We need a new building kit for the big toy brand that we supply: a remote-controlled brick rover on mecanum wheels, with a claw at the front that catches a foam football. Children of 8 and up build it by hand, then play on hard floors and carpet indoors. The brand wants 60,000 kits a year and reopens our price every spring. It's a middle-priced toy where cost matters a lot, so each special piece has to earn its tool. Processes and suppliers are up to you.

It has to drive forwards, sideways and on the spot, do at least 0.7 m/s, and climb a 10 degree ramp on carpet. Kids will drive it flat out sideways into skirting boards. I want 27 minutes of non-stop driving per charge, from any USB-C lead. The brand supplies the 2.4 GHz handset. The ball is theirs too: 63 mm across, up to 20 g. It can stay on the floor. The claw should take it in when the driver is 15 mm off to either side, open or close within 1.5 seconds, and keep hold when the button is released. No more than 5 N at the jaw tips, please, because fingers will get in there.

Built up, with the ball held, it must fit a shop display 300 mm long, 160 wide and 180 high, and weigh under 750 g. Everything a child builds must fit the bricks they already own: 8 mm pitch, 4.8 mm studs, pin holes and cross axles, 3.2 mm bars. A child mustn't get at the battery or wiring without a tool; EN 71 and EN 62115 apply.

The designer's answer:

**What the play asks of it**

Four wheels need four independent motors, or it can't go sideways. At the mass limit of 750 g the rover weighs 7.4 N. A 10 degree ramp takes 1.3 N of that, and I allow 0.2 of the weight for carpet, 1.5 N more. So the wheels must push with 2.8 N together.

The hardest load is a sideways hit. It runs along the wheel axles into the gearing, where small plastic toys are weak. The claw has two demands that pull apart: it must hold without current, yet never press hard on a finger.

**Layout**

A closed module carries the wheel motors, their gears, cell and board. Everything the child builds goes onto it with pins, studs or axles. The claw motor is a second closed unit on top, and drives a worm at the nose.

| Choice | Taken | Alternative | Why it loses |
|---|---|---|---|
| Wheel drive | Motors across the module, side by side, with offset spur gears | Motor and three planetary stages in line with each wheel | Motor 28 mm with its tabs, gears 17, axle socket 8: 106 mm for two. A 160 mm rover leaves 98 between its wheels |
| Reduction | Three stages, 50.2:1 | Two stages, 10:44 and 10:38, 16.7:1 | 4 × 0.0007 × 16.7 × 0.81 / 0.03 = 1.3 N, against 2.8 |
| Jaw drive | One worm between two jaw gears | Two jaw gears that mesh with each other | They can be driven back, so the grip would rest on current or on friction in the reducer |

**Fitting two motors and three stages at each axle**

All five motors are one bought type, a size 130 can, 25 mm long and 15.1 across its flats. Stood on edge, an axle's two motors have their shafts 18.6 mm apart, which leaves 3.5 mm between the cans. The module is 128 × 64 × 35 mm, without the pads, stud strips and socket collar on its lid.

The stages are 10:44 of module 0.4, then 10:30 and 10:38 of module 0.5. The compound gears run on fixed 2 mm steel pins clamped between the shells. The output gear runs in two greased bores, 3 and 2.7 mm long, and takes the wheel's cross axle.

| Axis | Needed | Available |
|---|---|---|
| Each wheel | 2.8 N / 4 × 30 mm = 0.021 N m | 0.0007 × 50.2 × 0.9³ = 0.026 N m rated; 0.048 at the 0.8 A limit |
| Claw worm | 0.020 N m, where the clutch slips | 0.0007 × 157 × 0.9³ = 0.080 N m rated |

At the current limit the last pinion's teeth carry 0.0013 × 13.2 × 0.81 / 0.0025 = 5.6 N. Nylon and acetal alternate along each wheel's train, so none of its gears rubs on its own material.

**The sideways hit**

The wheel's axle pushes the output gear inward until its shoulder meets a wall of the lower shell, 0.2 mm away. Behind the shoulder, where no gear needs the room, that wall is 3 mm thick, and a web 1.9 mm thick braces it against the bulkhead behind it. At 0.6 m/s I estimate 140 N on each of two gears. In a wall of 1.9 mm with a web of 1.2 that would be 33 MPa, against 42 for ABS, and about 44 if the rover really reached 0.8 m/s sideways. Wall and web are both 1.58 times as thick as that, so even if the stress falls only in proportion, it is 44 / 1.58 = 28 MPa. If one wheel took both gears' load, it would be 56 MPa, too much for ABS. Roller slip should keep the rover slower, but this needs a test.

**Wheels that a child can't take apart**

Each 60 mm wheel has seven rollers at 45 degrees. A roller is a nylon core with a soft sleeve, 14.6 mm thick at its middle. Its 3 mm stubs turn in grooves in two flanges, closed by three screws. Diagonal wheels share a hand.

Each roller carries the wheel over about 40 degrees, and they stand 51 apart. Between them the wheel rides on sleeve ends and drops about 0.2 mm. At full speed that is a 30 Hz purr, which I accept.

**A claw that holds but doesn't pinch**

The jaw pivots are 24 mm apart. The worm lies between two 16-tooth gears and turns them opposite ways. Its lead is 3.14 mm at a pitch radius of 4, a 7 degree helix, so it locks once friction exceeds 0.12.

Each jaw wall is four beam layers high, from 22 to 54 mm above the floor, across the ball's middle at 31.5. Closed on the ball, the tips are 47 mm apart; open, 98.

The motor has three planetary stages, 157:1 in all, because they keep the output on the motor's axis in a case 24 mm square. A slip clutch in the gear on its output passes 0.02 N m. It also ends the travel, so no limit switch is needed.

**Pieces, materials and processes**

At 60,000 kits a year every shaped plastic piece is injection moulded. Draft is 0.6 degrees in general.

| Pieces | Material | Process and what it asks of the shape |
|---|---|---|
| Module shells, cell tray, claw case | ABS | 1.5 mm module walls; shafts seated half in each shell, so bearings need no slides |
| Beams, most connectors, bricks, plates, panels, wheel flanges | ABS, some trim clear | Holes cored from both faces to a waist; plates as thin shells |
| Axles, worm, wheel hubs, first and output gears, planets, clutch hub | Acetal | Axles and worm parted lengthwise |
| Pins, connectors with pin arms, end clips, other gears, roller cores | PA6 | Slotted pins that spring, cored by slides |
| Roller sleeves | TPE | Moulded over their cores |
| Control board | FR4 | Etched and routed; corners cut back round the inner motors |

Most of the frame is standard beams, pins and plates that other kits can share. The same bent beam serves in the jaws and the mudguards. That is the best answer to yearly price talks.

Axles are 4.78 mm across. A cross hole that they slide through is 4.75 at its waist, so a child can push one in; blind sockets, and the slit holes of bushes and cross blocks, close to 4.70.

**Cell, board and leads**

One protected 14500 lithium cell, 900 mAh, lies across the module in its own tray, which shuts it off from motors and board. The worst current is 4 × 0.8 + 0.4 = 3.6 A, and the cell gives 5. The board carries the receiver, five motor bridges, a fuse and the USB-C charger.

Motors, cell, headers, plugs, screws, steel pins, switch and grommet are bought; the ball comes from the brand. Short leads plug the wheel motors into the board. The claw motor's lead leaves through a squeezed grommet and plugs into a socket in the lid; the lead below has some slack, so that the lid can be lifted before it is unplugged. Above the lid, a child could pull that plug out by hand, so a hood on the claw motor's cover reaches down to the lid and shuts in lead and plug.

**Assembly and service**

The factory screws in the board, lays in gears and motors from above, plugs them in, and adds tray and cell. Four recessed screws close the lid. Four more hold the claw motor's case on top of it; gears and motor are laid in, the lead is plugged in, and two screws close the cover with its hood. The wheels also arrive closed.

The child builds the nose, keys on the jaws, then adds frame, decks and trim. The wheels go on last. To change the cell, an adult takes off wheels and nose and opens the module. That is slow, but it keeps children out.

**Check against the brief**

- Forwards, sideways and on the spot: met on paper, by four separate drives and the rollers' hands; to be tested on carpet.
- USB-C lead and handset: the board has the socket and a 2.4 GHz receiver; a C-to-C lead charges only with a 5.1 kΩ resistor from each CC pin to ground, which the circuit doesn't list yet and must get. Charging and the link with the brand's handset are to be tested.
- Speed 0.7 m/s: open. 13,000 / 50.2 = 259 rpm, or 0.81 m/s, leaves out load and a falling cell. The motors must keep 11,200 rpm while driving, or the gearing must be quicker; loaded speed to be tested.
- Ramp on carpet: met on paper, 3.4 N rated against 2.8. The jaws clear the ramp's foot by only 5 mm; to be tested with the ball.
- Sideways hits: not shown. 28 MPa against 42 is for one hit on two wheels; one wheel alone, the notch at the wall's foot and repeated hits must be worked out, and the wall thickened if they fail; then to be tested; the weakest point of the design.
- 27 minutes: not proven. The wheel motors take 4 × 0.45 A and the electronics 20 mA, so 800 mAh would last 0.8 / 1.82, or 26.4 minutes. A thicker cell would make the module taller, since this one already reaches its ceiling. So it is a 900 mAh cell of the same size that still gives 5 A, at a higher price: 0.9 / 1.82 is 29.7 minutes. That is under a tenth to spare on an estimated motor current and the full rated charge, so it is to be timed. If it falls short, the motors must draw less or the module grow for a thicker cell.
- Ball 15 mm off line: met, (98 − 63) / 2 = 17.5 mm; its 20 g rest on the floor.
- Claw within 1.5 s: met on paper, 30 degrees at 31 degrees/s is 1.0 s.
- Holds when released: likely, by the worm, but greased acetal on nylon can fall below the friction of 0.12 that it needs; wear and grease to be tested. If it creeps, the worm needs a flatter helix.
- 5 N at the tips: met on paper; the clutch's slip torque is to be tested. With one jaw taking everything and no friction, 0.02 × 16 / 0.078 = 4.1 N. Nearer the pivots the force is higher, about 11 N at 30 mm; whether fingers need a guard there must be settled under EN 71.
- Display 300 × 160 × 180 mm: met, about 266 × 142 × 154 over ball, lamps, wheels and mast.
- Under 750 g: met on an estimate of 640; to be weighed.
- Fit with existing bricks: met on paper. The hollow studs are bored 3.13 mm, as where the clip holders grip their bars; a bore of 3.0 would fill more easily, but wouldn't take a 3.2 mm bar. This leaves (4.8 − 3.13) / 2 = 0.84 mm of wall; filling is to be tested. The bulbs' stems are 3.2 mm like a bar, so that they hold in a standard stud too. The rest is sized to the standard; grip to be tested.
- No access without a tool: met for fingers, by screws. They close the module over cell and board, hold the claw motor to the lid, and hold the cover whose hood shuts in its lead. The child builds a little less for it. But the module's 4.9 mm pin holes go right through, and a 3.2 mm bar could reach motor leads behind several in the lid's sides and top; those holes need screens.
- EN 71 and EN 62115: to be tested.
- Price: not costed, so no special piece is shown to earn its tool; the handed panels, fairings and wings come first.

Other weak spots: bodywork stands only 1 mm from the front wheels, whose play must still be worked out, and the module has no seal beyond its seam, so it stays indoors.

Next:

1. Drive it sideways into a skirting board at full speed, square on and on one wheel; this holds up release.
2. Try how the hollow studs' walls fill before all their moulds are cut; this holds it up too.
3. Get sample cells and time the driving on one charge; no release before that, since the sum leaves under a tenth to spare.

design.py (build123d, millimetres) builds the pieces and their assembly, and ends with product, the parts list, where each made piece names the folder of its shop programs. Part 1 of 4:

FILE: design.py
"""Mecanum-wheel brick rover with a ball claw. x runs rearward from the front axle; the rover's left side is -y."""

import math
from collections import defaultdict
from contextlib import contextmanager
from functools import cache

from build123d import *


# ---- The studless brick standard: 8 mm pitch, pin holes, cross axles, studs and bars. Its gripping faces are moulded to 0.02
PITCH = 8
BEAM_W, BEAM_H, THIN_H = 7.4, 7.8, 3.9
HOLE, RECESS, RECESS_H = 4.88, 6.2, 0.8
POCKET_W, POCKET_RING, WEB = 5.1, 3.6, 2  # the cored pockets between holes
PIN, PIN_COLLAR, PIN_SLOT, PIN_SLOT_L = 4.96, 6, 1.1, 6.2  # friction pins are 0.08 tight, on fingers that spring
PIN_BEAD, STUB_BEAD = 5.3, 5.06  # across the slot, which closes to pass a hole
PIN_RING = 4.8  # a long pin's inner layer has a window to spring in; the closed ring beyond it runs free
PIN_REACH = 7.1  # a pin's bead opens beyond this depth
AXLE, AXLE_ARM = 4.78, 1.8
CROSS, CROSS_ARM = 4.75, 1.86  # a cross hole at its waist: a child slides an axle through it
CROSS_FLOOR = 4.7  # closer where only an axle's lead-in reaches the waist, or the waist is slit
STUD, STUD_H, SOCKET, SOCKET_H = 4.8, 1.7, 4.78, 2
STUD_BORE = 3.13  # grips a bar, and leaves a hollow stud a wall of 0.84
AXLE_SOCKET = 4.76  # a stud's socket that also takes an axle
STUD_GRIP, TUBE, UNDER_PIN = 4.76, 6.56, 3.24  # under a plate: walls, tubes and pins each press on a stud by 0.02, along one line
CHEEK, WAIST = 1.3, 6.5  # of a cross block
BAR, BAR_HOLE, BAR_L = 3.2, 3.13, 23.6
CLIP_BORE, CLIP_MOUTH = 3.14, 2.8  # a clip's jaws stay sprung on a handle, and keep the angle that they are set to
PLATE_H, BRICK_H, BRICK_HOLE_Z = 3.2, 9.6, 5.7
PLAY = 0.1  # what a brick's face stands back from the grid
BEND = math.degrees(math.atan2(4, 3))  # bent beams: 53.13 degrees
DRAFT = 0.6
SHUT_DRAFT = 3  # where the halves of a mould shut on each other
SLOPE = math.tan(math.radians(DRAFT))
PRESSURE_ANGLE = math.radians(20)

# ---- Wheels
WHEEL_R, WHEELBASE, TRACK = 30, 104, 111
AXLE_Z = WHEEL_R
ROLLERS, ROLLER_OFFSET, ROLLER_HALF, ROLLER_SLOTS = 7, 22.7, 12.8, 10
CORE_D, COLLAR_D, COLLAR_END, STUB_D, STUB_END = 3.8, 8.4, 14.4, 3, 17.4
LOBE_FACE, LOBE_END, LOBE_R = 14.6, 23, (4.75, 4.1)  # a lobe is a cone about its roller's axis
LOBE_FLOOR, STAR_UNDER, STAR_DRAFT = 7.6, 10.4, 5  # the undersides of the lobes and of the rim between them, from the wheel's middle; the lean of its edge
STAR, STAR_ROUND = ((20.2, 6.8), (27.6, 7.3), (25.7, 15.2)), (1.4, 4, 3.6)  # one of the flange's seven points: its valley, and the corners of its tip
LOBE_WASTE = (22, 5.4), (WHEEL_R, 5.4), (WHEEL_R, 17), (24.6, 17), (24.4, 10.6)  # where only the lobe stands
DISC_R, DISC_UNDER, DISC_TOP, DISH_R = 19.4, 13.6, 15.6, 18.6
DRUM_R, DRUM_FLOOR, FLANGE_GATE = 14.4, 2, (-9, 2.5)
FACET = (14.4, 12.7, DISC_TOP), (24.6, 10, DISC_TOP), (20.4, 17, 12.2), (15.2, 18.2, DISC_TOP)  # the notch behind a lobe: its point, and a point on each of its edges
HUB_D, HUB_OUT, HUB_IN, HUB_SOCKET, HUB_BOSS, HUB_BOSS_H = 7.6, 5, 16.5, 9, 10, 12
KEY_D, KEY_FLAT, KEY_H = 11, 4.4, 1.8  # a collar with one flat lets the flanges on in one position only
CAP_R, CAP_TOP, CAP_FLOOR, CAP_STEM = 15.3, 14.4, 6.6, 4
CAP_RIM, CAP_STEP, CAP_BOSS, CAP_SPOKES, CAP_FORK, CAP_ARM = 13, 11.6, 3.7, 5, 14, 2.6  # each spoke forks into two arms; their half angles at the rim
WHEEL_SCREW_R, WHEEL_BOSS_H = 9, 6.3  # three screws join the flanges
WHEEL_TURN = {0: 45, WHEELBASE: 85}  # where each axle's first roller stands

# ---- Drive module
MODULE_END, MODULE_HALF, WALL = 12, 31.9, 1.5
MODULE_MID = WHEELBASE / 2
BELLY_Z, FLOOR_Z, MODULE_TOP = 12.5, 19.3, 47.4
BELLY_L, BELLY_ROUND, NOTCH_L, NOTCH_Y, NOTCH_TOP = 79, 3, 26, 25.5, 23.5
BULGE_R, BULGE_Z, BULGE_Y = 10, 24.8, 21
END_HOLE_Z, END_HOLES = 26.2, (-20, 0, 20)
SCREW_D, SCREW_PILOT, SCREW_CLEAR, SCREW_HEAD = 2, 1.6, 2.3, 4.3
CASE_SCREWS = [(x, y) for x in (-1, WHEELBASE + 1) for y in (-10, 10)]
SCREW_SEAT_Z, SPIGOT, SPIGOT_L, SPIGOT_FLOAT = 27, 4.1, 1.5, 0.5  # the lid's screw bosses reach below the seam and are its dowels
CLIP_Z = FLOOR_Z + 0.5  # the end clips lie in recesses
# Its gearing: 10:44 of module 0.4, then 10:30 and 10:38 of module 0.5, with long teeth that stay in mesh through all the play
FIRST_MODULE, DRIVE_MODULE, PINION_T, FIRST_T, SECOND_T, OUTPUT_T, SHIFT = 0.4, 0.5, 10, 44, 30, 38, 0.42
DRIVE_RATIO = FIRST_T * SECOND_T * OUTPUT_T / PINION_T**3
SECOND_X = DRIVE_MODULE * (OUTPUT_T + PINION_T) / 2
FIRST_X = SECOND_X + DRIVE_MODULE * (SECOND_T + PINION_T) / 2
MOTOR_REACH, MOTOR_RISE = FIRST_MODULE * (FIRST_T + PINION_T) / 2, 5.5
MOTOR_SPREAD = math.sqrt(MOTOR_REACH**2 - MOTOR_RISE**2)  # an axle's two motors stand on edge, each side of the first gears
MOTOR_FACE_Y, BULKHEAD, MID_WALL, OUTER_RIB, END_FLOAT = 14.2, (14.4, 16.3), (20.7, 22.6), 28.9, 0.2
TOWER, CRADLE_Y, CRADLE_T, TAIL_STOP = 8.8, 4.5, 1.2, 4.5  # what holds a motor: at its boss, near its tail, and behind it
FIRST_Y, SECOND_Y, OUTPUT_Y, GEAR_W, GEAR_END_Y = 16.9, 23.1, 25.8, 2.2, OUTER_RIB - END_FLOAT
PINION_Y, PINION_W = 16.6, 3.6
GEAR_PIN_D, GEAR_PIN_L, SHORT_PIN_L, PIN_END_Y, PIN_SEAT, GEAR_BORE = 2, 16, 10, 30.7, 1.96, 2.1  # the shells clamp the pins; the gears run on them, greased
SOCKET_HUB, JOURNAL_D, JOURNAL_Y, PEDESTAL_Y = 6.8, 3.9, 14, 17.1  # the output gear's two greased bearings
THRUST_WALL_Y, THRUST_WEB, THRUST_WEB_UNDER = 19.6, 1.9, 2.5  # how far in the wall that its shoulder bears on is thickened; a web behind that wall, and how far below its axis that web ends
# Size 130 can motor
MOTOR_D, MOTOR_FLATS, MOTOR_BODY, MOTOR_CAP, MOTOR_TABS, MOTOR_TAB_X = 20.1, 15.1, 25, 5, 3, 6.6
MOTOR_SHAFT, MOTOR_SHAFT_L, MOTOR_BOSS, MOTOR_BOSS_H = 2, 6, 6.1, 1.6
MOTOR_RPM, MOTOR_RATED, MOTOR_PEAK = 13000, 0.0007, 0.0013  # N m; the peak is at the controller's limit of 0.8 A
STAGE_YIELD = 0.9  # what a stage passes on of its torque
# Cell and board
CELL_D, CELL_L, CELL_Z = 14.4, 52, 38.6
TRAY_WALL, SHIELD_L = 1.2, 29  # the cell's tray, and its walls toward the motors
BOARD_L, BOARD_W, BOARD_T, BOARD_ROUND, BOARD_Z = 45, 47.4, 1, 1, 17
BOARD_CUT, BOARD_BAY = 15.9, (11.2, 3, 6)  # two corners are cut back for the inner motors' towers, and further for their cradles
BOARD_SCREW_D, BOARD_SCREW_L, BOARD_SCREW_PITCH, BOARD_PILOT, BOARD_HOLE = 1.4, 4, 0.45, 1.1, 1.7
BOARD_SCREWS, BOARD_RESTS = [(-19.4, -20.5), (19.4, 20.5)], [(0, 4.5), (-13, 19)]
SWITCH_AT, SWITCH_TRAVEL, CHARGE_AT = (0, -20.7), 2, (0, 21.5)
LIGHTS_X = -7.6  # the running and charging lights shine through a slit beside the USB-C socket
WINDOWS = {"switch": (0, -1, 5, 1.2, 3.2), "charge": (0, 1, 9.8, -0.2, 3.4), "lights": (LIGHTS_X, 1, 1.6, 0, 2)}  # x, side, width; sill and head above the board
SWITCH_PINS, SWITCH_LEGS = (-2, 0, 2), (-4.1, 4.1)
WIRE_D, PLUG_PITCH = 0.9, 2
HEADERS = {"front right": (-8.4, 0), "front left": (-2.8, 0), "rear right": (2.8, 0), "rear left": (8.4, 0), "claw": (11, 19.5), "cell": (-11.2, -17)}  # their rows run along y
HEADER_SIZE, PLUG_SIZE, PLUG_SEAT, POLE_OFFSET = (5.9, 4.5, 6), (4.8, 3.4, 6.8), 1.2, 0.55  # JST PH, with two poles
CELL_POLES = 5  # two contacts to each end of the cell, and one for its thermistor
OUTLET_X, OUTLET_Z, COLLAR_WALL = 61.4, MODULE_TOP - WALL, 1.2  # the claw's socket stands on a wall of the cell's tray, in a collar of the lid
COLLAR_TOP, COLLAR_LIP, COLLAR_LIP_H = OUTLET_Z + HEADER_SIZE[2], 0.45, 1  # a lip over each of its ends holds it when the plug is pulled

# ---- Claw
PIVOT_X, PIVOT_Y = -33.6, 12
JAW_GEAR_T, GEAR_FACE = 16, 4
JAW_GEAR_Z = END_HOLE_Z + 2 * PITCH
JAW_TOP = JAW_GEAR_Z + 1.5 * PITCH
JAW_SHUT, JAW_RANGE = 9, (-10, 20)  # degrees closed from straight ahead; travel from there, + opens
# The jaws take a second over it; just beyond each end they meet the nose or the head lamps, and the clutch slips
CLAW_RANGE = [JAW_GEAR_T * angle for angle in JAW_RANGE]  # the same at the worm, which turns both jaws
WORM_Z, WORM_X, WORM_L, WORM_TIP, WORM_ROOT, WORM_CREST = 43.4, -29.6, 15.8, 4.8, 2.95, 0.5
WORM_LEAD, WORM_WRAP, WORM_TURN, WORM_NECK = math.pi, 1620, 45, 1.7  # the neck bears on the gear behind it
BALL_D, BALL_X, BALL_SEAM, BALL_TURN = 63, -86, 0.5, (30, -14, 0)
# Its slip clutch, in the gear on the motor: four sprung noses in a serrated bore
CLUTCH_TEETH, CLUTCH_BORE, CLUTCH_DEPTH, CLUTCH_ARM, CLUTCH_NOSE, CLUTCH_SWEEP, CLUTCH_TORQUE = 12, (5.3, 5.7), 3, (4.35, 5.15), 0.7, 75, 0.02  # N m
# Its motor: three planetary stages 10:17:44
CLAW_Z = WORM_Z + JAW_GEAR_T
CLAW_FRONT, CLAW_L, CLAW_HALF, CLAW_WALL = -11.8, 60.5, 11.9, 1.3
CLAW_EARS, CLAW_LUG, EAR_SEAT, EAR_POST = [(x, y) for x in (0, 24) for y in (-20, 20)], (12, 14.3), 2.5, 5  # its ears are screwed to posts on the lid: what the screws clamp, and the posts' diameter
HOOD_END, HOOD_HALF, HOOD_TOP = 78.4, 6.1, 7  # the hood of its cover, over its lead and plug
PLANET_MODULE, SUN_T, PLANET_T, RING_T, PLANET_SHIFT = 0.4, 10, 17, 44, 0.3
PLANET_ORBIT = PLANET_MODULE * (SUN_T + PLANET_T) / 2
STAGE_RATIO = 1 + RING_T / SUN_T
RING_FLATS, PLANET_W, PEG_D, CARRIER_R, CARRIER_T = 20.9, 3.8, 2.4, 7.6, 1.6
PLANET_FACE, RING_TURN = PLANET_W - 0.4, 45  # a planet leaves room for its gate's vestige, and a ring's gate faces a corner of the case
GROMMET_D, GROMMET_RIM, GROMMET_LIP, GROMMET_SEAT = 3, 4.6, 1.2, 2.6  # the case squeezes it onto the lead
CLAW_STAGES, STAGE_AT, STAGE_STEP, CLAW_MOTOR_AT = 3, 10.2, 5.7, 28  # behind the case's front

# ---- Brick frame
GUARD_X, GUARD_Z = -15.8, 66.8  # the mudguard's knee; its leg and the sill stand 1 mm clear of the front wheel
SILL_TILT = 22
SILL_AT = (GUARD_X + 6 * PITCH, GUARD_Z - 3 * PITCH)
NOSE_X, NOSE_Z = PIVOT_X + PITCH, 68.2  # the nose beams' lower knee
SPINE_Z = NOSE_Z + 2 * PITCH
RAIL_Z = 78
LINK_X = NOSE_X + 7 * PITCH
RAIL_X = LINK_X + math.sqrt((3 * PITCH) ** 2 - (SPINE_Z - RAIL_Z) ** 2)  # the rear frame's knee
FRAME_FEET = [(RAIL_X + k * PITCH, s * y) for k, y in ((1, 20), (7, 28)) for s in (-1, 1)]
COCKPIT_X, COCKPIT_FLOOR = NOSE_X + 5.5 * PITCH, SPINE_Z + BRICK_H - BRICK_HOLE_Z
MAST_LEAN, TAIL_RISE, PANEL_TILT, FAIRING_TILT, ELBOW = 8, 5, 8, 10, 112.5
LEVER_LEAN = {-1: 61, 1: 110}  # the two sides' lamp levers are alike, and each pair is set by hand on its own friction pins
WING_DROOP, WING_OUT = 44, 1.5  # a wing is set by hand on a friction pin, and stands this far back from its root
DISH_D, DISH_SAG, DISH_RISE, DISH_AT, FEED_AT, STRUT_SPLAY = 46.5, 7.5, 49, 28.3, 59.7, 13
SMALL_DISH_D, SMALL_DISH_SAG = 32, 4
ROTOR_Z = 114.9
LAMP_D, LAMP_L = 6.5, 7.4
REACH = 160  # how far off a piece starts on its way in

X, Y, Z = Vector(1, 0, 0), Vector(0, 1, 0), Vector(0, 0, 1)
BOTTOM = Align.CENTER, Align.CENTER, Align.MIN
TOP = Align.CENTER, Align.CENTER, Align.MAX
ALONG_X, ALONG_Y = (0, 90, 0), (-90, 0, 0)  # turn a feature's z to +x, to +y


def polar(radius, angle):
    return radius * math.cos(math.radians(angle)), radius * math.sin(math.radians(angle))


def slant(angle):
    """A direction in the side view: 0 is rearward, 90 up."""
    run, rise = polar(1, angle)
    return Vector(run, 0, rise)


def sill(along, up, y=0):
    """A hole of the tilted side frame, counted in pitches from its front pin."""
    return Vector(SILL_AT[0], y, SILL_AT[1]) + PITCH * (along * slant(-SILL_TILT) + up * slant(90 - SILL_TILT))


SIDE_HOLES = [(sill(*k).X, sill(*k).Z) for k in ((0, 0), (4, 1))]
CLAW_PADS = [(x, y, CLAW_Z - BEAM_H) for x, y in CLAW_EARS]
PADS = [(x, y, RAIL_Z - 3 * PITCH) for x, y in FRAME_FEET]
DECK_X, DECK_HOLE_Z = sill(4, 4).X, sill(4, 4).Z  # the sill's top pin stands in the rear deck's long brick
DECK_Y, DECK_Z = 28, DECK_HOLE_Z - BRICK_HOLE_Z - 2 * PLATE_H
LAMP_PIN = Vector(GUARD_X, 0, GUARD_Z) + PITCH * slant(180 + BEND)
STAY_X = LAMP_PIN.X + math.sqrt(PITCH**2 - (DECK_HOLE_Z - LAMP_PIN.Z) ** 2)  # a short beam ties the head lamp to the front deck here
DECK_STUDS = [STAY_X + k * PITCH for k in range(1, 6)] + [DECK_X - (k + 0.5) * PITCH for k in (4, 3, 2)]  # on a strip along each edge of the lid


# ---- Features that the pieces share


def grip(kind, start, axis=Z, length=PITCH):
    """Where a brick holds another: a shaft (pin, axle, stud, bar, handle) or its seat (hole, cross, socket, bore, clip)."""
    return kind, Vector(start), Vector(start) + Vector(axis) * length


def brick(builder, *grips):
    builder.part.grips = grips
    return builder.part


def tapered(outline, start, end, angle=DRAFT):
    """The outline at height start, narrowing toward end."""
    with BuildPart(mode=Mode.PRIVATE) as prism:
        extrude(outline, amount=abs(end - start), dir=Z if end > start else -Z)
        draft(prism.faces() - prism.faces().filter_by(Plane.XY), Plane.XY if end > start else -Plane.XY, angle)
    return Pos(0, 0, start) * prism.part


def parted(outline, half):
    """The outline at the parting, drafted both ways."""
    with BuildPart(mode=Mode.PRIVATE) as slab:
        add([tapered(outline, 0, half), tapered(outline, 0, -half)])
    return slab.part


def flat(*corners, radius=0):
    with BuildSketch(mode=Mode.PRIVATE) as shape:
        Polygon(*corners, align=None)
        if radius:
            fillet(shape.vertices(), radius)
    return shape.sketch


def oblong(x0, x1, y0, y1, radius=0):
    return flat((x0, y0), (x1, y0), (x1, y1), (x0, y1), radius=radius)


def turned(*corners):
    """A body of revolution about z from its (radius, height) corners."""
    with BuildPart(mode=Mode.PRIVATE) as body:
        with BuildSketch(Plane.XZ):
            Polygon(*corners, align=None)
        revolve(axis=Axis.Z)
    return body.part


def post(diameter, start, end):
    """A round post or core pin, of that diameter at end and drafted wider toward start."""
    return turned((0, start), (diameter / 2 + SLOPE * abs(end - start), start), (diameter / 2, end), (0, end))


def cross(across, arm):
    with BuildSketch(mode=Mode.PRIVATE) as shape:
        Rectangle(across + 1, arm)
        Rectangle(arm, across + 1)
        Circle(across / 2, mode=Mode.INTERSECT)
    return shape.sketch


@cache
def cross_socket(mouth, floor, waist=CROSS_FLOOR):
    """A cross hole that narrows from its mouth to its grip."""
    more = 2 * SLOPE * abs(floor - mouth)
    return tapered(cross(waist + more, CROSS_ARM + more), mouth, floor)


@cache
def cross_hole(height, waist=CROSS):
    with BuildPart(mode=Mode.PRIVATE) as hole:
        add([cross_socket(height / 2, 0, waist), cross_socket(-height / 2, 0, waist)])
    return hole.part


@cache
def pin_hole(height):
    """A pin hole with a lead-in and a recess for collar or bead at each end."""
    seat = height / 2 - RECESS_H
    half = [(HOLE / 2 + SLOPE * (seat - 0.3), seat - 0.3), (HOLE / 2 + 0.08, seat), (RECESS / 2 - 0.05, seat), (RECESS / 2, height / 2), (0, height / 2)]
    return turned(*[(r, -z) for r, z in reversed(half)], (HOLE / 2, 0), *half)


@cache
def pin_socket(depth=PIN_REACH):
    """A pin hole cored from one side: its mouth is at z = 0, and it runs down."""
    seat = PIN / 2 - 0.01
    return turned((0, 0), (RECESS / 2, 0), (RECESS / 2 - 0.05, -RECESS_H), (seat, -RECESS_H), (seat, 3.4 - depth), (seat - 3.4 * SLOPE, -depth), (0, -depth))


@cache
def axle_seat(mouth, floor):
    """A cross hole that grips at its floor and on a land at its mouth, so that a shaft can't rock. Its core strips out."""
    land = mouth + math.copysign(1, floor - mouth)
    with BuildPart(mode=Mode.PRIVATE) as seat:
        add([cross_socket(mouth, land), cross_socket(land, floor)])
    return seat.part


def pin_bore(layers):
    """A bar fits its mouth."""
    tip = layers * PITCH - PLAY
    return post(BAR - 0.02 - 2 * SLOPE * tip, tip, 0)


@cache
def pin_shank(layers):
    """A hollow, slotted friction pin, up from z = 0. Its bead is ramped both ways, so that it goes in and comes out with about 15 N,
    and runs out toward the slot, so that it passes the hole when the slot closes."""
    tip, bead = layers * PITCH - PLAY, PIN_BEAD if layers >= 1 else STUB_BEAD
    foot, fingers = tip - RECESS_H, tip - PIN_SLOT_L
    inner = [(PIN / 2, PIN_REACH), (PIN_RING / 2, PIN_REACH + 0.3), (PIN_RING / 2, fingers), (PIN / 2, fingers + 0.3)] if layers > 1 else []
    with BuildPart(mode=Mode.PRIVATE) as shank:
        add(turned((0, 0), (PIN / 2, 0), *inner, (PIN / 2, foot), (bead / 2, foot + 0.25), (bead / 2, tip - 0.42), (PIN / 2 - 0.15, tip), (0, tip)))
        with BuildSketch():
            SlotOverall(bead + 0.02, PIN + 0.02, rotation=90)
        extrude(amount=tip, mode=Mode.INTERSECT)
        add(pin_bore(layers), mode=Mode.SUBTRACT)
        with Locations((0, 0, tip)):
            Box(PITCH, PIN_SLOT, min(PIN_SLOT_L, tip), align=TOP, mode=Mode.SUBTRACT)
        if layers > 1:
            with Locations((0, 0, PIN_REACH + 0.3)):
                Box(PITCH, PIN_SLOT, PIN_SLOT_L, align=TOP, mode=Mode.SUBTRACT)  # the inner layer's window
    return shank.part


@cache
def axle_shank(start, end):
    with BuildPart(mode=Mode.PRIVATE) as shank:
        with Locations((0, 0, start)):
            add(extrude(cross(AXLE, AXLE_ARM), amount=end - start, mode=Mode.PRIVATE))
        add(turned((0, start), (1.9, start), (2.6, start + 0.7), (2.6, end - 0.7), (1.9, end), (0, end)), mode=Mode.INTERSECT)  # lead-ins
    return shank.part


@cache
def stud(hollow=False):
    bore = [(STUD_BORE / 2, STUD_H), (STUD_BORE / 2, 0)] if hollow else [(0, STUD_H), (0, 0)]
    return turned((STUD / 2, 0), (STUD / 2, STUD_H - 0.15), (STUD / 2 - 0.15, STUD_H), *bore)


@cache
def stud_socket(bore=SOCKET):
    """A round seat for a stud, up from z = 0, with a lead-in."""
    return turned((0, 0), (bore / 2 + 0.06, 0), (bore / 2, 0.2), (bore / 2, SOCKET_H), (0, SOCKET_H))


def row(count, start=(0, 0), angle=0):
    return [(start[0] + polar(k * PITCH, angle)[0], start[1] + polar(k * PITCH, angle)[1]) for k in range(count)]


def heading(a, b):
    return math.degrees(math.atan2(b[1] - a[1], b[0] - a[0]))


def between(a, b):
    """The middle of two holes, facing from the first to the second."""
    return Location(((a[0] + b[0]) / 2, (a[1] + b[1]) / 2, 0), heading(a, b))


def beam_outline(*legs):
    with BuildSketch(mode=Mode.PRIVATE) as shape:
        for leg in legs:
            if len(leg) == 1:
                with Locations(*leg):
                    Circle(BEAM_W / 2)
            else:
                with Locations(between(leg[0], leg[-1])):
                    SlotCenterToCenter(math.dist(leg[0], leg[-1]), BEAM_W)
    return shape.sketch


@cache
def beam_pocket(height):
    """The hourglass cored from both faces between two holes."""
    with BuildSketch(mode=Mode.PRIVATE) as shape:
        Rectangle(PITCH, POCKET_W)
        with Locations((-PITCH / 2, 0), (PITCH / 2, 0)):
            Circle(POCKET_RING, mode=Mode.SUBTRACT)
    with BuildPart(mode=Mode.PRIVATE) as pockets:
        add([tapered(shape.sketch, way * height / 2, way * WEB / 2) for way in (1, -1)])
    return pockets.part


def beam_cuts(legs, crosses=(), height=BEAM_H):
    """The holes and pockets along rows of holes, and their grips. crosses: which holes, counted through the legs, take an axle."""
    holes = {}
    for leg in legs:
        for hole in leg:
            holes.setdefault(hole, heading(leg[0], leg[-1]))
    cuts = [Location((*hole, 0), angle) * (cross_hole(height) if k in crosses else pin_hole(height)) for k, (hole, angle) in enumerate(holes.items())]
    keyed = [hole for k, hole in enumerate(holes) if k in crosses]
    for leg in legs:
        for a, b in zip(leg, leg[1:]):
            if math.dist(a, b) > PITCH - PLAY:
                cuts.append(between(a, b) * beam_pocket(height))
            for end, other in ((a, b), (b, a)):
                if end in keyed and end in (leg[0], leg[-1]) and other not in keyed and sum(end in each for each in legs) == 1:
                    slit = oblong(2, PITCH / 2 + 0.2, -0.6, 0.6)  # lets the cross hole spring
                    cuts += [Location((*end, 0), heading(end, other)) * tapered(slit, way * height / 2, 0) for way in (1, -1)]
    return cuts, [grip("cross" if hole in keyed else "hole", (*hole, -height / 2), Z, height) for hole in holes]


def beam(*legs, crosses=(), height=BEAM_H):
    """A beam along rows of holes; the holes run along z."""
    cuts, grips = beam_cuts(legs, crosses, height)
    with BuildPart() as part:
        add(parted(beam_outline(*legs), height / 2))
        add(cuts, mode=Mode.SUBTRACT)
    return brick(part, *grips)


def toothed(teeth, module, shift=0.0, backlash=0.2, tip=1.0, root=1.25):
    """An involute gear's outline, with its first tooth on +x; backlash, tip and root are in modules."""
    pitch_r = module * teeth / 2
    base_r, tip_r, root_r = pitch_r * math.cos(PRESSURE_ANGLE), pitch_r + module * (tip + shift), pitch_r - module * (root - shift)
    foot_r = max(base_r, root_r)

    def flank(radius, side, k):
        roll = math.acos(min(base_r / radius, 1))
        half = (math.pi / 2 + 2 * shift * math.tan(PRESSURE_ANGLE) - backlash / 2) / teeth + math.tan(PRESSURE_ANGLE) - PRESSURE_ANGLE - math.tan(roll) + roll
        return polar(radius, k * 360 / teeth + side * math.degrees(half))

    with BuildSketch(mode=Mode.PRIVATE) as shape:
        edges = []
        for k in range(teeth):
            for side in (-1, 1):
                edges.append(Edge.make_three_point_arc(*(flank(r, side, k) for r in (foot_r, 0.6 * foot_r + 0.4 * tip_r, tip_r))))
                if foot_r > root_r:
                    edges.append(Edge.make_line(flank(root_r, side, k), flank(foot_r, side, k)))
            edges.append(Edge.make_line(flank(tip_r, -1, k), flank(tip_r, 1, k)))
            edges.append(Edge.make_line(flank(root_r, 1, k), flank(root_r, -1, k + 1)))
        add(Face(Wire(edges)))
    return shape.sketch


def meshed(turn, teeth, toward, mate_teeth):
    """How a gear must be turned to mesh with one that stands at turn; toward: the way from that one to it."""
    return toward + 180 - (180 - (toward - turn) * teeth) / mate_teeth


# ---- Beams


@cache
def make_beam_1():
    return beam(row(1))


@cache
def make_beam_2():
    return beam(row(2))


@cache
def make_beam_3():
    return beam(row(3))


@cache
def make_beam_5():
    return beam(row(5))


@cache
def make_beam_6():
    return beam(row(6))


@cache
def make_beam_7():
    return beam(row(7))


@cache
def make_bent_beam_4x4():
    return beam(row(4)[::-1], row(4, angle=180 - BEND), crosses=(0, 6))


@cache
def make_bent_beam_4x6():
    return beam(row(6)[::-1], row(4, angle=180 - BEND), crosses=(0, 8))


@cache
def make_double_bent_beam():
    slope = [(2 * PITCH * k / 3, 2 * PITCH * k / 3) for k in range(4)]
    return beam(row(3, angle=-90)[::-1], slope, row(7, slope[-1]), crosses=(0, 11))


@cache
def make_l_beam_2x4():
    return beam(row(2), row(4, angle=90))


@cache
def make_thin_beam_1():
    return beam(row(1), height=THIN_H)


@cache
def make_thin_beam_4():
    return beam(row(4), height=THIN_H)


@cache
def make_thin_beam_5():
    return beam(row(5), height=THIN_H)


@cache
def make_thin_lever_2():
    return beam(row(2), crosses=(0, 1), height=THIN_H)


@cache
def make_thin_lever_5():
    return beam(row(5), crosses=(0, 4), height=THIN_H)


@cache
def make_thin_l_3x3():
    return beam(row(3), row(3, angle=90), crosses=(0, 2, 4), height=THIN_H)


@cache
def make_thin_l_4x5():
    return beam(row(4), row(5, angle=90), height=THIN_H)


@cache
def make_crank_lever():
    cuts, grips = beam_cuts([row(3, (PITCH, 0))], height=THIN_H)
    with BuildPart() as lever:
        add(parted(beam_outline(row(4)), THIN_H / 2))
        add(post(BEAM_W - 0.3, 0, BEAM_H - THIN_H / 2))  # the full-thickness boss
        add(cuts, mode=Mode.SUBTRACT)
        with Locations((0, 0, (BEAM_H - THIN_H) / 2)):
            add(cross_hole(BEAM_H), mode=Mode.SUBTRACT)
    return brick(lever, *grips, grip("cross", (0, 0, -THIN_H / 2)))


def quarter_beam(long):
    """Two legs at a right angle, their ends joined by a quarter ellipse."""
    legs = row(long), row(3, angle=90)
    reach, rise = legs[0][-1][0] + BEAM_W / 2, legs[1][-1][1] + BEAM_W / 2
    cuts, grips = beam_cuts(legs, (0, long - 1, long + 1), THIN_H)

    def arch(outer, inner):
        with BuildSketch(mode=Mode.PRIVATE) as band:
            Ellipse(reach - outer, rise - outer)
            Ellipse(reach - inner, rise - inner, mode=Mode.SUBTRACT)
            Rectangle(reach, rise, align=Align.MIN, mode=Mode.INTERSECT)
        return band.sketch

    with BuildPart() as part:
        with BuildSketch():
            add(arch(0, 4))
            add(beam_outline(*legs))
        extrude(amount=THIN_H / 2, both=True)
        with BuildSketch(Plane.XY.offset(WEB / 2), Plane.XY.offset(-THIN_H / 2)):
            add(arch(1.2, 4.5))
            add(beam_outline(*legs), mode=Mode.SUBTRACT)
        extrude(amount=(THIN_H - WEB) / 2, mode=Mode.SUBTRACT)  # leaves a rib along the arch
        add(cuts, mode=Mode.SUBTRACT)
    return brick(part, *grips)


@cache
def make_quarter_beam_3x3():
    return quarter_beam(3)


@cache
def make_quarter_beam_3x5():
    return quarter_beam(5)


# ---- Pins, axles and bushes. A pin's collar is at z = 0


def pin(lower, layers):
    """A friction pin of half a layer, one or two layers above its collar, and a pin, axle, stud or bush below."""
    with BuildPart() as part:
        add(pin_shank(layers))
        add(turned((1.4, -0.7), (PIN_COLLAR / 2, -0.7), (PIN_COLLAR / 2, 0.7), (1.4, 0.7)) if lower == "pin" else turned((0, -PLAY), (PIN_COLLAR / 2, -PLAY), (PIN_COLLAR / 2, 0.7), (0, 0.7)))
        if lower == "pin":
            add(pin_shank(1), rotation=(180, 0, 0))
        elif lower == "axle":
            add(axle_shank(PLAY - PITCH, 0.7))
        elif lower == "stud":
            add(stud(), rotation=(180, 0, 0))
            add(post(BAR_HOLE - 0.06, -STUD_H, 1.5), mode=Mode.SUBTRACT)
            if layers < 1:
                with Locations((0, 0, -PLAY)):  # short fingers begin under the collar
                    Box(PITCH, PIN_SLOT, 1, align=BOTTOM, mode=Mode.SUBTRACT)
        else:
            with Locations((0, 0, -PITCH / 2)):
                add(spool(BEAM_H))
            add(cross_socket(PLAY - PITCH, -1.2), mode=Mode.SUBTRACT)
    below = {"pin": [grip("pin", (0, 0, 0), -Z)], "axle": [grip("axle", (0, 0, 0), -Z)], "bush": [grip("cross", (0, 0, 0), -Z)],
             "stud": [grip("stud", (0, 0, 0), -Z, STUD_H), grip("bore", (0, 0, -STUD_H), Z, 3)]}[lower]
    return brick(part, grip("pin", (0, 0, 0), Z, layers * PITCH), grip("bore", (0, 0, layers * PITCH), -Z, 3), *below)


@cache
def make_pin():
    return pin("pin", 1)


@cache
def make_short_pin():
    return pin("pin", 0.5)


@cache
def make_long_pin():
    return pin("pin", 2)


@cache
def make_axle_pin():
    return pin("axle", 1)


@cache
def make_long_axle_pin():
    return pin("axle", 2)


@cache
def make_half_pin():
    return pin("stud", 1)


@cache
def make_stub_pin():
    return pin("stud", 0.5)


@cache
def make_bush_pin():
    return pin("bush", 1)


def axle(layers):
    with BuildPart() as part:
        add(axle_shank(PLAY, layers * PITCH - PLAY))
    return brick(part, grip("axle", (0, 0, 0), Z, layers * PITCH))


@cache
def make_axle_1():
    return axle(1)


@cache
def make_axle_2():
    return axle(2)


@cache
def make_axle_3():
    return axle(3)


@cache
def make_axle_4():
    return axle(4)


@cache
def make_axle_5():
    return axle(5)


@cache
def make_axle_6():
    return axle(6)


@cache
def make_axle_8():
    return axle(8)


def spool(height):
    """A waisted sleeve with a flange at each end."""
    half = [(3.25, height / 2 - 1.5), (BEAM_W / 2, height / 2 - 1.1), (BEAM_W / 2, height / 2 - 0.2), (BEAM_W / 2 - 0.2, height / 2), (0, height / 2)]
    return turned(*[(r, -z) for r, z in reversed(half)], *half)


def bush(height):
    with BuildPart() as part:
        add(spool(height))
        add(cross_hole(height, CROSS_FLOOR if height > THIN_H else CROSS), mode=Mode.SUBTRACT)
        if height > THIN_H:
            add([tapered(oblong(-1.8, 1.8, -0.55, 0.55), way * BEAM_W / 2, 0) for way in (1, -1)], rotation=ALONG_X, mode=Mode.SUBTRACT)  # slits in its waist
            with Locations((0, 0, height / 2)), PolarLocations(PITCH / math.sqrt(2) + 0.05, 4, start_angle=45):
                Cylinder(STUD / 2, 1.5, align=TOP, mode=Mode.SUBTRACT)  # one flange is notched to stand between four studs
    return brick(part, grip("cross", (0, 0, -height / 2), Z, height))


@cache
def make_bush():
    return bush(BEAM_H)


@cache
def make_half_bush():
    return bush(THIN_H)


@cache
def make_axle_joiner():
    length = 2 * PITCH - 2 * PLAY
    with BuildPart() as joiner:
        Cylinder(BEAM_W / 2, length)
        chamfer(joiner.edges().filter_by(GeomType.CIRCLE), 0.3)
        add(cross_hole(length, CROSS_FLOOR), mode=Mode.SUBTRACT)
    return brick(joiner, grip("cross", (0, 0, -PITCH), Z, 2 * PITCH))


# ---- Connectors


def hub(*arms, keyed=False, neck=0, spread=90, axle=PITCH, clock=0, waist=CROSS):
    """A ring about z with pins, axles or axle sockets standing out from it."""
    shoulder, grips = PITCH / 2 + neck, [grip("cross" if keyed else "hole", (0, 0, -PITCH / 2))]
    with BuildPart() as part:
        add(parted(beam_outline(row(1)), BEAM_H / 2))
        for count, arm in enumerate(arms):
            way = Vector(*polar(1, count * spread))
            with Locations(Plane((0, 0, 0), x_dir=Z, z_dir=way).location):
                Cylinder(BEAM_W / 2 - 0.15, shoulder + (PITCH if arm == "cross" else 0) - PLAY, align=BOTTOM)
                if arm == "pin":
                    with Locations((0, 0, shoulder - PLAY)):
                        Cylinder(PIN / 2, PLAY, align=BOTTOM)
                    with Locations((0, 0, shoulder)):
                        add(pin_shank(1))
                    if neck:
                        add(post(BAR - 0.3, shoulder, PITCH / 2), mode=Mode.SUBTRACT)
                elif arm == "axle":
                    add(axle_shank(shoulder - 1, shoulder + axle - PLAY))
                else:
                    for angle_round, reach in ((0, 3.35), (180, 3.35), *[(45 + 90 * k, 3.2) for k in range(4)]):  # flats along the sleeve
                        add(Rot(0, 0, angle_round) * Pos(reach, -2, shoulder) * Solid.make_box(1, 4, PITCH), mode=Mode.SUBTRACT)
                    add(cross_socket(shoulder + PITCH - PLAY, shoulder), mode=Mode.SUBTRACT)
            grips.append(grip(arm, way * shoulder, way, axle if arm == "axle" else PITCH))
        add(cross_hole(BEAM_H, waist) if keyed else pin_hole(BEAM_H), rotation=(0, 0, clock), mode=Mode.SUBTRACT)
    return brick(part, *grips)


@cache
def make_pin_hub():
    return hub("pin")


@cache
def make_long_hub():
    return hub("pin", neck=PITCH / 2)


@cache
def make_key_hub():
    return hub("pin", keyed=True)


@cache
def make_corner_hub():
    return hub("pin", "pin")


@cache
def make_axle_hub():
    return hub("axle")


@cache
def make_long_axle_hub():
    return hub("axle", axle=1.5 * PITCH)


@cache
def make_end_connector():
    return hub("cross")


@cache
def make_key_connector():
    return hub("cross", keyed=True, waist=CROSS_FLOOR)  # two axles end in its ring


@cache
def make_angle_connector():
    return hub("cross", keyed=True, clock=DISH_RISE)


@cache
def make_elbow_connector():
    return hub("cross", "axle", spread=ELBOW, axle=6.6)  # slides draw only square to each other, so one arm is an axle for a bush pin


def waist_slit():
    """Lets a cross hole along y spring."""
    return [tapered(oblong(-0.55, 0.55, -1.8, 1.8), way * BEAM_W / 2, 0) for way in (1, -1)]


def cheeked(holes):
    """Two flat cheeks, a web and a waist round a cross hole along y at the origin, with rings for pin holes along z beside it."""
    half, inside, end = BEAM_H / 2, BEAM_H / 2 - CHEEK, holes[-1][0]
    with BuildSketch(mode=Mode.PRIVATE) as plan:
        add(oblong(-half, end, -half, half))
        with Locations(holes[-1]):
            Circle(half)
    with BuildSketch(mode=Mode.PRIVATE) as between_cheeks:
        add(oblong(-PITCH, end, -inside, inside))
        with Locations(*holes):
            Circle(POCKET_RING, mode=Mode.SUBTRACT)
    with BuildPart(mode=Mode.PRIVATE) as block:
        add(parted(plan.sketch, half))
        with BuildSketch(Plane.XZ):
            SlotCenterPoint((end, 0), (0, 0), BEAM_H - 0.02)
        extrude(amount=PITCH, both=True, mode=Mode.INTERSECT)
        add([tapered(pocket, way * half, way * WEB / 2) for pocket in between_cheeks.faces() for way in (1, -1)], mode=Mode.SUBTRACT)
        add(parted(oblong(-PITCH, 0, -inside + 0.05, inside - 0.05), WEB), mode=Mode.SUBTRACT)
        Cylinder(WAIST / 2, 2 * inside + CHEEK, rotation=ALONG_Y)
        add(cross_hole(BEAM_H, CROSS_FLOOR), rotation=ALONG_Y, mode=Mode.SUBTRACT)
        add(waist_slit(), mode=Mode.SUBTRACT)
        with Locations(*holes):
            add(pin_hole(BEAM_H), mode=Mode.SUBTRACT)
    return block.part


def cross_block(count):
    holes = row(count, (PITCH, 0))
    with BuildPart() as block:
        add(cheeked(holes))
    return brick(block, *[grip("hole", (*at, -BEAM_H / 2), Z, BEAM_H) for at in holes], grip("cross", (0, -PITCH / 2, 0), Y))


@cache
def make_cross_block_2():
    return cross_block(1)


@cache
def make_cross_block_3():
    return cross_block(2)


@cache
def make_tail_connector():
    """Three pin holes along z, in a row across a cheeked stem whose cross hole runs along y."""
    bar = row(3, (PITCH, -PITCH), 90)
    cuts, grips = beam_cuts([bar])
    with BuildPart() as part:
        add(cheeked(bar[1:2]))
        split(bisect_by=Plane.YZ.offset(PITCH), keep=Keep.BOTTOM)
        add(parted(beam_outline(bar), BEAM_H / 2))
        add(cuts, mode=Mode.SUBTRACT)
    return brick(part, *grips, grip("cross", (0, -PITCH / 2, 0), Y))


@cache
def make_fork_block():
    """Two pin holes along z, side by side, under a fork with a cross hole along y."""
    rings, prong = row(2, (0, -PITCH / 2), 90), 6.6
    with BuildSketch() as plan:
        with Locations(*rings):
            Circle(BEAM_H / 2 - 0.05)
        Rectangle(4.6, PITCH)
    with BuildPart() as block:
        with BuildSketch(Plane.XZ):
            SlotCenterPoint((PITCH / 2, 0), (PITCH, 0), prong)
        extrude(amount=PITCH, both=True)
        add([parted(oblong(0, 2 * PITCH, *sorted((side * (PITCH / 2 + PLAY), side * (PITCH - PLAY)))), prong / 2 + PLAY) for side in (1, -1)], mode=Mode.INTERSECT)
        add(parted(plan.sketch, BEAM_H / 2))
        with Locations(*rings):
            add(pin_hole(BEAM_H), mode=Mode.SUBTRACT)
        with Locations((PITCH, 0, 0)):
            add([cross_socket(way * PITCH, way * PITCH / 2, CROSS) for way in (1, -1)], rotation=ALONG_Y, mode=Mode.SUBTRACT)
    return brick(block, *[grip("hole", (*at, -BEAM_H / 2), Z, BEAM_H) for at in rings], grip("cross", (PITCH, -PITCH, 0), Y, 2 * PITCH))


POST_HOLE, POST_TOP = WORM_Z - END_HOLE_Z - PITCH, NOSE_Z - 2.5 * PITCH - END_HOLE_Z - PLAY


@cache
def make_socket_block():
    """A cross block with a slit axle socket standing out along x. The worm's axle runs in its pin hole."""
    middle = POST_TOP - BEAM_H / 2
    with BuildPart() as block:
        add(cheeked([(POST_HOLE, 0)]))
        with Locations((middle, 0, 0)):
            add([spool(BEAM_H), turned((0, -BEAM_H / 2 - 1.7), (2.4, -BEAM_H / 2 - 1.7), (3, -BEAM_H / 2), (3.4, 1 - BEAM_H / 2), (3.4, BEAM_H / 2 - 1), (0, BEAM_H / 2 - 1))], rotation=ALONG_X)
            add(waist_slit(), rotation=(0, 0, 90), mode=Mode.SUBTRACT)
        add(cross_socket(POST_TOP, POST_TOP - BEAM_H - PLAY), rotation=ALONG_X, mode=Mode.SUBTRACT)
    return brick(block, grip("cross", (0, -PITCH / 2, 0), Y), grip("cross", (POST_TOP, 0, 0), -X, BEAM_H))


# ---- Studded bricks, plates and tiles. They stand on z = 0


def grid(long, wide):
    return [((i - (long - 1) / 2) * PITCH, (j - (wide - 1) / 2) * PITCH) for i in range(long) for j in range(wide)]


def footprint(long, wide, inset=0):
    x, y = long * PITCH / 2 - PLAY - inset, wide * PITCH / 2 - PLAY - inset
    return oblong(-x, x, -y, y)


def disc(diameter):
    with BuildSketch(mode=Mode.PRIVATE) as shape:
        Circle(diameter / 2)
    return shape.sketch


def studded(studs, sockets, top=PLATE_H):
    return [grip("stud", (*at, top), Z, STUD_H) for at in studs] + [grip("socket", (*at, 0), Z, SOCKET_H) for at in sockets]


@cache
def clutch_post(diameter, height):
    """A tube or pin under a brick, with a lead-in."""
    bore = SOCKET / 2 if diameter == TUBE else 0
    return turned((bore, 0), (diameter / 2 - 0.06, 0), (diameter / 2, 0.2), (diameter / 2, height), (bore, height))


def stud_room(long, wide):
    """The inside of a brick's walls, which press on the studs below."""
    return footprint(long, wide, (PITCH - STUD_GRIP) / 2 - PLAY)


def underside(room, tubes=(), pins=()):
    """What the core takes out of a plate."""
    with BuildPart(mode=Mode.PRIVATE) as core:
        extrude(room, amount=SOCKET_H)
        for places, diameter in ((tubes, TUBE), (pins, UNDER_PIN)):
            for at in places:
                with Locations(at):
                    add(clutch_post(diameter, SOCKET_H), mode=Mode.SUBTRACT)
    return core.part


def plate(outline, core, studs, sockets, hollow=False):
    """A cored shell. It clutches each stud between its springy walls and a tube or pin."""
    with BuildPart() as part:
        add(tapered(outline, 0, PLATE_H))
        chamfer(part.edges().group_by(Axis.Z)[-1], 0.15)
        for at in studs:
            with Locations((*at, PLATE_H)):
                add(stud(hollow))
        add(core, mode=Mode.SUBTRACT)
    return brick(part, *studded(studs, sockets))


def oblong_plate(long, wide, studs=True, outline=None):
    """A tube also takes a stud."""
    between_studs = grid(long - 1, max(wide - 1, 1))
    tubes, pins = (between_studs, []) if wide > 1 else ([], between_studs)
    return plate(outline or footprint(long, wide), underside(stud_room(long, wide), tubes, pins), grid(long, wide) if studs else [], grid(long, wide) + tubes)


def round_plate(studs):
    """Two studs wide. Its rim is notched where the studs below stand."""
    rim = disc(2 * PITCH - 2 * PLAY)
    with BuildSketch(mode=Mode.PRIVATE) as room:
        Circle(PITCH - PLAY - 1.2)
        with PolarLocations(PITCH / math.sqrt(2), 4, start_angle=45):
            Circle(STUD_GRIP / 2)
            Rectangle(STUD, 4.2, align=(Align.MIN, Align.CENTER))
    with BuildPart() as part:
        add(plate(rim, underside(room.sketch, tubes=[(0, 0)]), studs, []))
        add(tapered(rim, 0, PLATE_H + STUD_H), mode=Mode.INTERSECT)
    return brick(part, *studded(studs, grid(2, 2) + [(0, 0)]))


def brick_shell(long):
    with BuildPart(mode=Mode.PRIVATE) as shell:
        add(tapered(footprint(long, 1), 0, BRICK_H))
        extrude(stud_room(long, 1), amount=SOCKET_H, mode=Mode.SUBTRACT)
        add(tapered(stud_room(long, 1), SOCKET_H, BRICK_H - 1.1), mode=Mode.SUBTRACT)
    return shell.part


@cache
def make_brick_1x4():
    with BuildPart() as part:
        add(brick_shell(4))
        with Locations(*grid(3, 1)):
            add([clutch_post(UNDER_PIN, SOCKET_H), post(UNDER_PIN, BRICK_H - 1, SOCKET_H)])
        with Locations(*[(*at, BRICK_H) for at in grid(4, 1)]):
            add(stud())
    return brick(part, *studded(grid(4, 1), grid(4, 1), BRICK_H))

def holed_brick(long, count):
    holes = grid(count, 1)
    with BuildPart() as part:
        add(brick_shell(long))
        with Locations(*grid(long - 1, 1)):
            add([clutch_post(UNDER_PIN, SOCKET_H), post(UNDER_PIN, BRICK_HOLE_Z, SOCKET_H), tapered(oblong(-1, 1, -3.2, 3.2), BRICK_H - 0.5, BRICK_HOLE_Z - 1.5)])
        with Locations(*[(x, 0, BRICK_HOLE_Z) for x, _ in holes]):
            Cylinder(3.45, BEAM_H - WALL, rotation=ALONG_Y)
            add(tapered(oblong(-3.5, 3.5, -3.2, 3.2), BRICK_H - BRICK_HOLE_Z - 0.5, 0, 0.8))  # ties each tube to the top
            add(pin_hole(BEAM_H), rotation=ALONG_Y, mode=Mode.SUBTRACT)
        with Locations(*[(*at, BRICK_H) for at in grid(long, 1)]):
            add(stud(hollow=True))
            Cylinder(STUD / 2, PLAY, align=BOTTOM)  # leaves a full wall over a pin hole
    return brick(part, *studded(grid(long, 1), grid(long, 1), BRICK_H), *[grip("hole", (x, -PITCH / 2, BRICK_HOLE_Z), Y) for x, _ in holes])


@cache
def make_holed_brick_2():
    return holed_brick(2, 2)


@cache
def make_holed_brick_4():
    return holed_brick(4, 3)


@cache
def make_holed_brick_8():
    return holed_brick(8, 7)


@cache
def make_plate_1x1():
    return oblong_plate(1, 1)


@cache
def make_plate_1x2():
    return oblong_plate(2, 1)


@cache
def make_plate_1x4():
    return oblong_plate(4, 1)


@cache
def make_plate_2x3():
    return oblong_plate(3, 2)


@cache
def make_plate_2x4():
    return oblong_plate(4, 2)


BRACKET_FACE = PITCH / 2 + PLATE_H / 2


@cache
def make_bracket():
    """A plate two studs long, with an upright flange along its -y edge that carries four studs."""
    end, studs = PITCH - PLAY, [(x, -BRACKET_FACE, PITCH + z) for x, z in grid(2, 2)]
    with BuildPart() as bracket:
        add(tapered(oblong(-end, end, -PITCH, -PITCH / 2), 0, 2 * PITCH))
        split(bisect_by=Plane.XZ.offset(BRACKET_FACE), keep=Keep.BOTTOM)
        add([make_plate_1x2(), tapered(oblong(-end, end, -PITCH / 2 - 0.3, -3.2), 0, PLATE_H)])
        with Locations(*[Location(at, (90, 0, 0)) for at in studs]):
            add(stud())
    return brick(bracket, *studded(grid(2, 1), grid(2, 1)), *[grip("stud", at, -Y, STUD_H) for at in studs])


@cache
def make_tile_1x2():
    return oblong_plate(2, 1, studs=False)


@cache
def make_tile_1x4():
    return oblong_plate(4, 1, studs=False)


@cache
def make_tile_2x3():
    return oblong_plate(3, 2, studs=False)


@cache
def make_tile_2x4():
    return oblong_plate(4, 2, studs=False)


@cache
def make_round_plate():
    return round_plate(grid(2, 2))


@cache
def make_round_tile():
    return round_plate([])


@cache
def make_drop_tile():
    with BuildSketch() as outline:
        Circle(BEAM_H / 2)
        Rectangle(BEAM_H / 2, BEAM_H, align=(Align.MIN, Align.CENTER))
    return plate(outline.sketch, stud_socket(), [], [(0, 0)])


def wedge_outline():
    end, side = 1.5 * PITCH - PLAY, PITCH / 2 - PLAY
    return flat((-end, -side), (end, -side), (end, side), (-end, side + PITCH))


@cache
def make_wedge_plate_a():
    """Three studs long; its free edge runs out from one stud wide to two, and is notched for the studs below."""
    with BuildPart() as wedge:
        add(oblong_plate(3, 1, outline=wedge_outline()))
        with Locations((-PITCH, PITCH), (0, PITCH)):
            Box(5, PITCH, SOCKET_H, align=BOTTOM, mode=Mode.SUBTRACT)
    return brick(wedge, *studded(grid(3, 1), grid(3, 1)))


@cache
def make_wedge_plate_b():
    with BuildPart() as wedge:
        mirror(make_wedge_plate_a(), Plane.XZ)
    return brick(wedge, *studded(grid(3, 1), grid(3, 1)))


@cache
def make_slope():
    side = PITCH / 2 - PLAY
    with BuildPart() as part:
        with BuildSketch(Plane.XZ):
            Polygon((-side, 0), (side, 0), (side, 2 * PLATE_H), (-side, 1.9), align=None)
        extrude(amount=side, both=True)
        add(tapered(footprint(1, 1), 0, 2 * PLATE_H), mode=Mode.INTERSECT)
        with BuildPart(mode=Mode.SUBTRACT):  # cored up to its sloping wall
            extrude(stud_room(1, 1), amount=SOCKET_H)
            add(tapered(stud_room(1, 1), SOCKET_H, 2 * PLATE_H))
            split(bisect_by=Plane((-STUD_GRIP / 2, 0, STUD_H), z_dir=(1.9 - 2 * PLATE_H, 0, 2 * side)), keep=Keep.BOTTOM)
    return brick(part, *studded([], [(0, 0)]))


@cache
def make_rotor_plate():
    arms = [row(3, angle=120 * k) for k in range(3)]
    studs = [at for arm in arms for at in arm[1:]]
    with BuildSketch() as outline:
        add(beam_outline(*arms))
        fillet(outline.vertices().sort_by_distance((0, 0, 0))[:3], PITCH)
    with BuildSketch() as room:
        with PolarLocations(1.5 * PITCH, 3):
            SlotCenterToCenter(PITCH, STUD_GRIP)
    with BuildPart() as rotor:
        add(plate(outline.sketch, underside(room.sketch, pins=[polar(1.5 * PITCH, 120 * k) for k in range(3)]), studs, studs, hollow=True))
        add(cross_socket(0, PLATE_H, CROSS), mode=Mode.SUBTRACT)
    return brick(rotor, *studded(studs, studs), grip("cross", (0, 0, 0), Z, PLATE_H))


@cache
def make_lamp_base():
    with BuildPart() as base:
        add(turned((SOCKET / 2, 0), (3.32, 0), (3.35, 2), (3.9, 2), (3.85, PLATE_H), (STUD_BORE / 2, PLATE_H), (STUD_BORE / 2, SOCKET_H), (SOCKET / 2, SOCKET_H)))
        add(stud_socket(), mode=Mode.SUBTRACT)
        with Locations((0, 0, PLATE_H)):
            add(stud(hollow=True))
    return brick(base, *studded([], [(0, 0)]), grip("bore", (0, 0, PLATE_H + STUD_H), -Z, 2.9))


@cache
def make_lamp():
    with BuildPart() as lamp:
        add(post(LAMP_D, 0, LAMP_L))
        fillet(lamp.edges().group_by(Axis.Z)[-1], 2.7)
        add(turned((0, 0), (SOCKET / 2, 0), (SOCKET / 2, SOCKET_H), (2.1, SOCKET_H + 0.4), (1.9, LAMP_L - 2.6), (1, LAMP_L - 1.5), (0, LAMP_L - 1.5)), mode=Mode.SUBTRACT)
        add(stud_socket(), mode=Mode.SUBTRACT)
    return brick(lamp, *studded([], [(0, 0)]))


@cache
def make_bulb():
    """A lamp on a bar, for a hollow stud."""
    stem = BAR / 2
    with BuildPart() as bulb:
        add(post(LAMP_D, 0, LAMP_L))
        fillet(bulb.edges().group_by(Axis.Z)[-1], 2.7)
        add(post(4.6, 0, LAMP_L - 3), mode=Mode.SUBTRACT)
        add(turned((0, -2.6), (stem - 0.2, -2.6), (stem, -2.4), (stem, 0), (stem + 0.05, LAMP_L - 3), (0, LAMP_L - 3)))
    return brick(bulb, grip("bar", (0, 0, 0), -Z, 2.6))


@cache
def make_bar_cap():
    with BuildPart() as cap:
        add(turned((0, -3), (BAR / 2 - 0.3, -3), (BAR / 2, -2.7), (BAR / 2, 1.5), (2.8, 1.5), (2.85, 0), (3.9, 0), (3.85, PLATE_H - 0.2), (3.65, PLATE_H), (0, PLATE_H)))
    return brick(cap, grip("bar", (0, 0, 0), -Z, 3))


@cache
def make_cone():
    with BuildPart() as cone:
        add(turned((AXLE_SOCKET / 2, 0), (3.4, 0), (3.45, 1.6), (3.9, 1.6), (2.8, BRICK_H), (STUD_BORE / 2, BRICK_H), (1.8, 6), (AXLE_SOCKET / 2, SOCKET_H)))
        add(stud_socket(bore=AXLE_SOCKET), mode=Mode.SUBTRACT)
        with Locations((0, 0, BRICK_H)):
            add(stud(hollow=True))
    return brick(cone, grip("socket", (0, 0, 0), Z, SOCKET_H))


def dish(diameter, sag, wall):
    """A spherical shell round a hub, with its crown at z = 0."""
    rim, radius = diameter / 2, (diameter**2 / 4 + sag**2) / (2 * sag)

    def arc(edge, under):
        return [(r, math.sqrt(radius**2 - r**2) - radius - under) for r in (3, edge / 2, edge)]

    outer, inner = arc(rim, 0), arc(rim - 1.25, wall)
    with BuildPart(mode=Mode.PRIVATE) as shell:
        with BuildSketch(Plane.XZ):
            with BuildLine():
                ThreePointArc(*outer)
                Polyline(outer[-1], (rim + 0.05, -sag - 2), (rim - 1.2, -sag - 2), inner[-1])
                ThreePointArc(*inner)
                Line(inner[0], outer[0])
            make_face()
        revolve(axis=Axis.Z)
    return shell.part


@cache
def make_small_dish():
    with BuildPart() as part:
        add(dish(SMALL_DISH_D, SMALL_DISH_SAG, 1.3), rotation=(0, 0, 20))
        add(turned((0, -PITCH - 0.9), (3.4, -PITCH - 0.9), (3.5, -0.8), (3.4, 0), (0, 0)))
        add(stud())
        add(cross_socket(-PITCH - 0.9, -1), mode=Mode.SUBTRACT)
    return brick(part, grip("stud", (0, 0, 0), Z, STUD_H), grip("cross", (0, 0, -1), -Z))


@cache
def make_large_dish():
    with BuildPart() as part:
        add(dish(DISH_D, DISH_SAG, 1.3), rotation=(0, 0, 20))
        add(turned((0, -BEAM_H), (3.6, -BEAM_H), (3.7, -0.8), (3.6, 0.3), (0, 0.3)))
        for k in range(4):
            add(tapered(oblong(3, 10, -0.65, 0.65), -1.38, -4.6), rotation=(0, 0, 45 + 90 * k))  # ribs
        add(cross_socket(-BEAM_H, 0.3, CROSS), mode=Mode.SUBTRACT)
    return brick(part, grip("cross", (0, 0, 0), -Z))


# ---- Trim


@cache
def make_feed_block():
    """A one-stud brick with a stud on every side. Its socket also takes an axle."""
    with BuildPart() as block:
        add([tapered(footprint(1, 1), BRICK_HOLE_Z, end) for end in (0, BRICK_H)])
        with Locations((0, 0, BRICK_H)):
            add(stud(hollow=True))
        for k in range(4):
            with Locations(Plane((*polar(BEAM_H / 2, 90 * k), BRICK_HOLE_Z), z_dir=polar(1, 90 * k)).location):
                add(stud())
                Cylinder(STUD / 2, 0.3, align=TOP)
        add(stud_socket(bore=AXLE_SOCKET), mode=Mode.SUBTRACT)
        add(post(AXLE - 0.06, SOCKET_H, BRICK_H - 1.2), mode=Mode.SUBTRACT)  # relieved between its mouth and its floor, which grip the axle; its core strips out
    return brick(block, grip("socket", (0, 0, 0), Z, BRICK_H - 1.2), *[grip("stud", (*polar(BEAM_H / 2, 90 * k), BRICK_HOLE_Z), polar(1, 90 * k), STUD_H) for k in range(4)])


@cache
def make_handle_plate():
    with BuildPart() as part:
        with BuildSketch():
            Circle(BEAM_H / 2)
            with Locations((0, 2.7), (0, -2.7)):
                Rectangle(PITCH + BAR / 2, 1.4, align=(Align.MIN, Align.CENTER))
        extrude(amount=PLATE_H)
        with Locations((PITCH, 0, PLATE_H / 2)):
            Cylinder(BAR / 2 - 0.01, 5, rotation=ALONG_Y)
        with Locations((0, 0, PLATE_H)):
            add(stud(hollow=True))
        add(stud_socket(), mode=Mode.SUBTRACT)
    return brick(part, *studded([], [(0, 0)]), grip("handle", (PITCH, -2, PLATE_H / 2), Y, 4))


@cache
def make_clip_holder():
    """A clip round z at the origin, and a sleeve for a bar along x."""
    lip = CLIP_MOUTH / 2
    with BuildPart() as holder:
        with BuildSketch():
            Circle(2.8)
            add(oblong(0, 6, -1.9, 1.9))
            Circle(CLIP_BORE / 2, mode=Mode.SUBTRACT)
            add(flat((0, -lip), (0, lip), (-1.3, lip), (-3, 2), (-3, -2), (-1.3, -lip)), mode=Mode.SUBTRACT)  # mouth, with its lead-in
        extrude(amount=1.85, both=True)
        add(turned((0, 4.4), (1.7, 4.4), (2.8, 5.6), (2.8, 13), (0, 13)), rotation=ALONG_X)
        add(post(BAR_HOLE, 13, 7), rotation=ALONG_X, mode=Mode.SUBTRACT)
    return brick(holder, grip("clip", (0, 0, -2), Z, 4), grip("bore", (7, 0, 0), X, 6))


@cache
def make_bar():
    with BuildPart() as part:
        Cylinder(BAR / 2, BAR_L, align=BOTTOM)
        chamfer(part.edges().filter_by(GeomType.CIRCLE), 0.3)
    return brick(part, grip("bar", (0, 0, 0), Z, BAR_L))
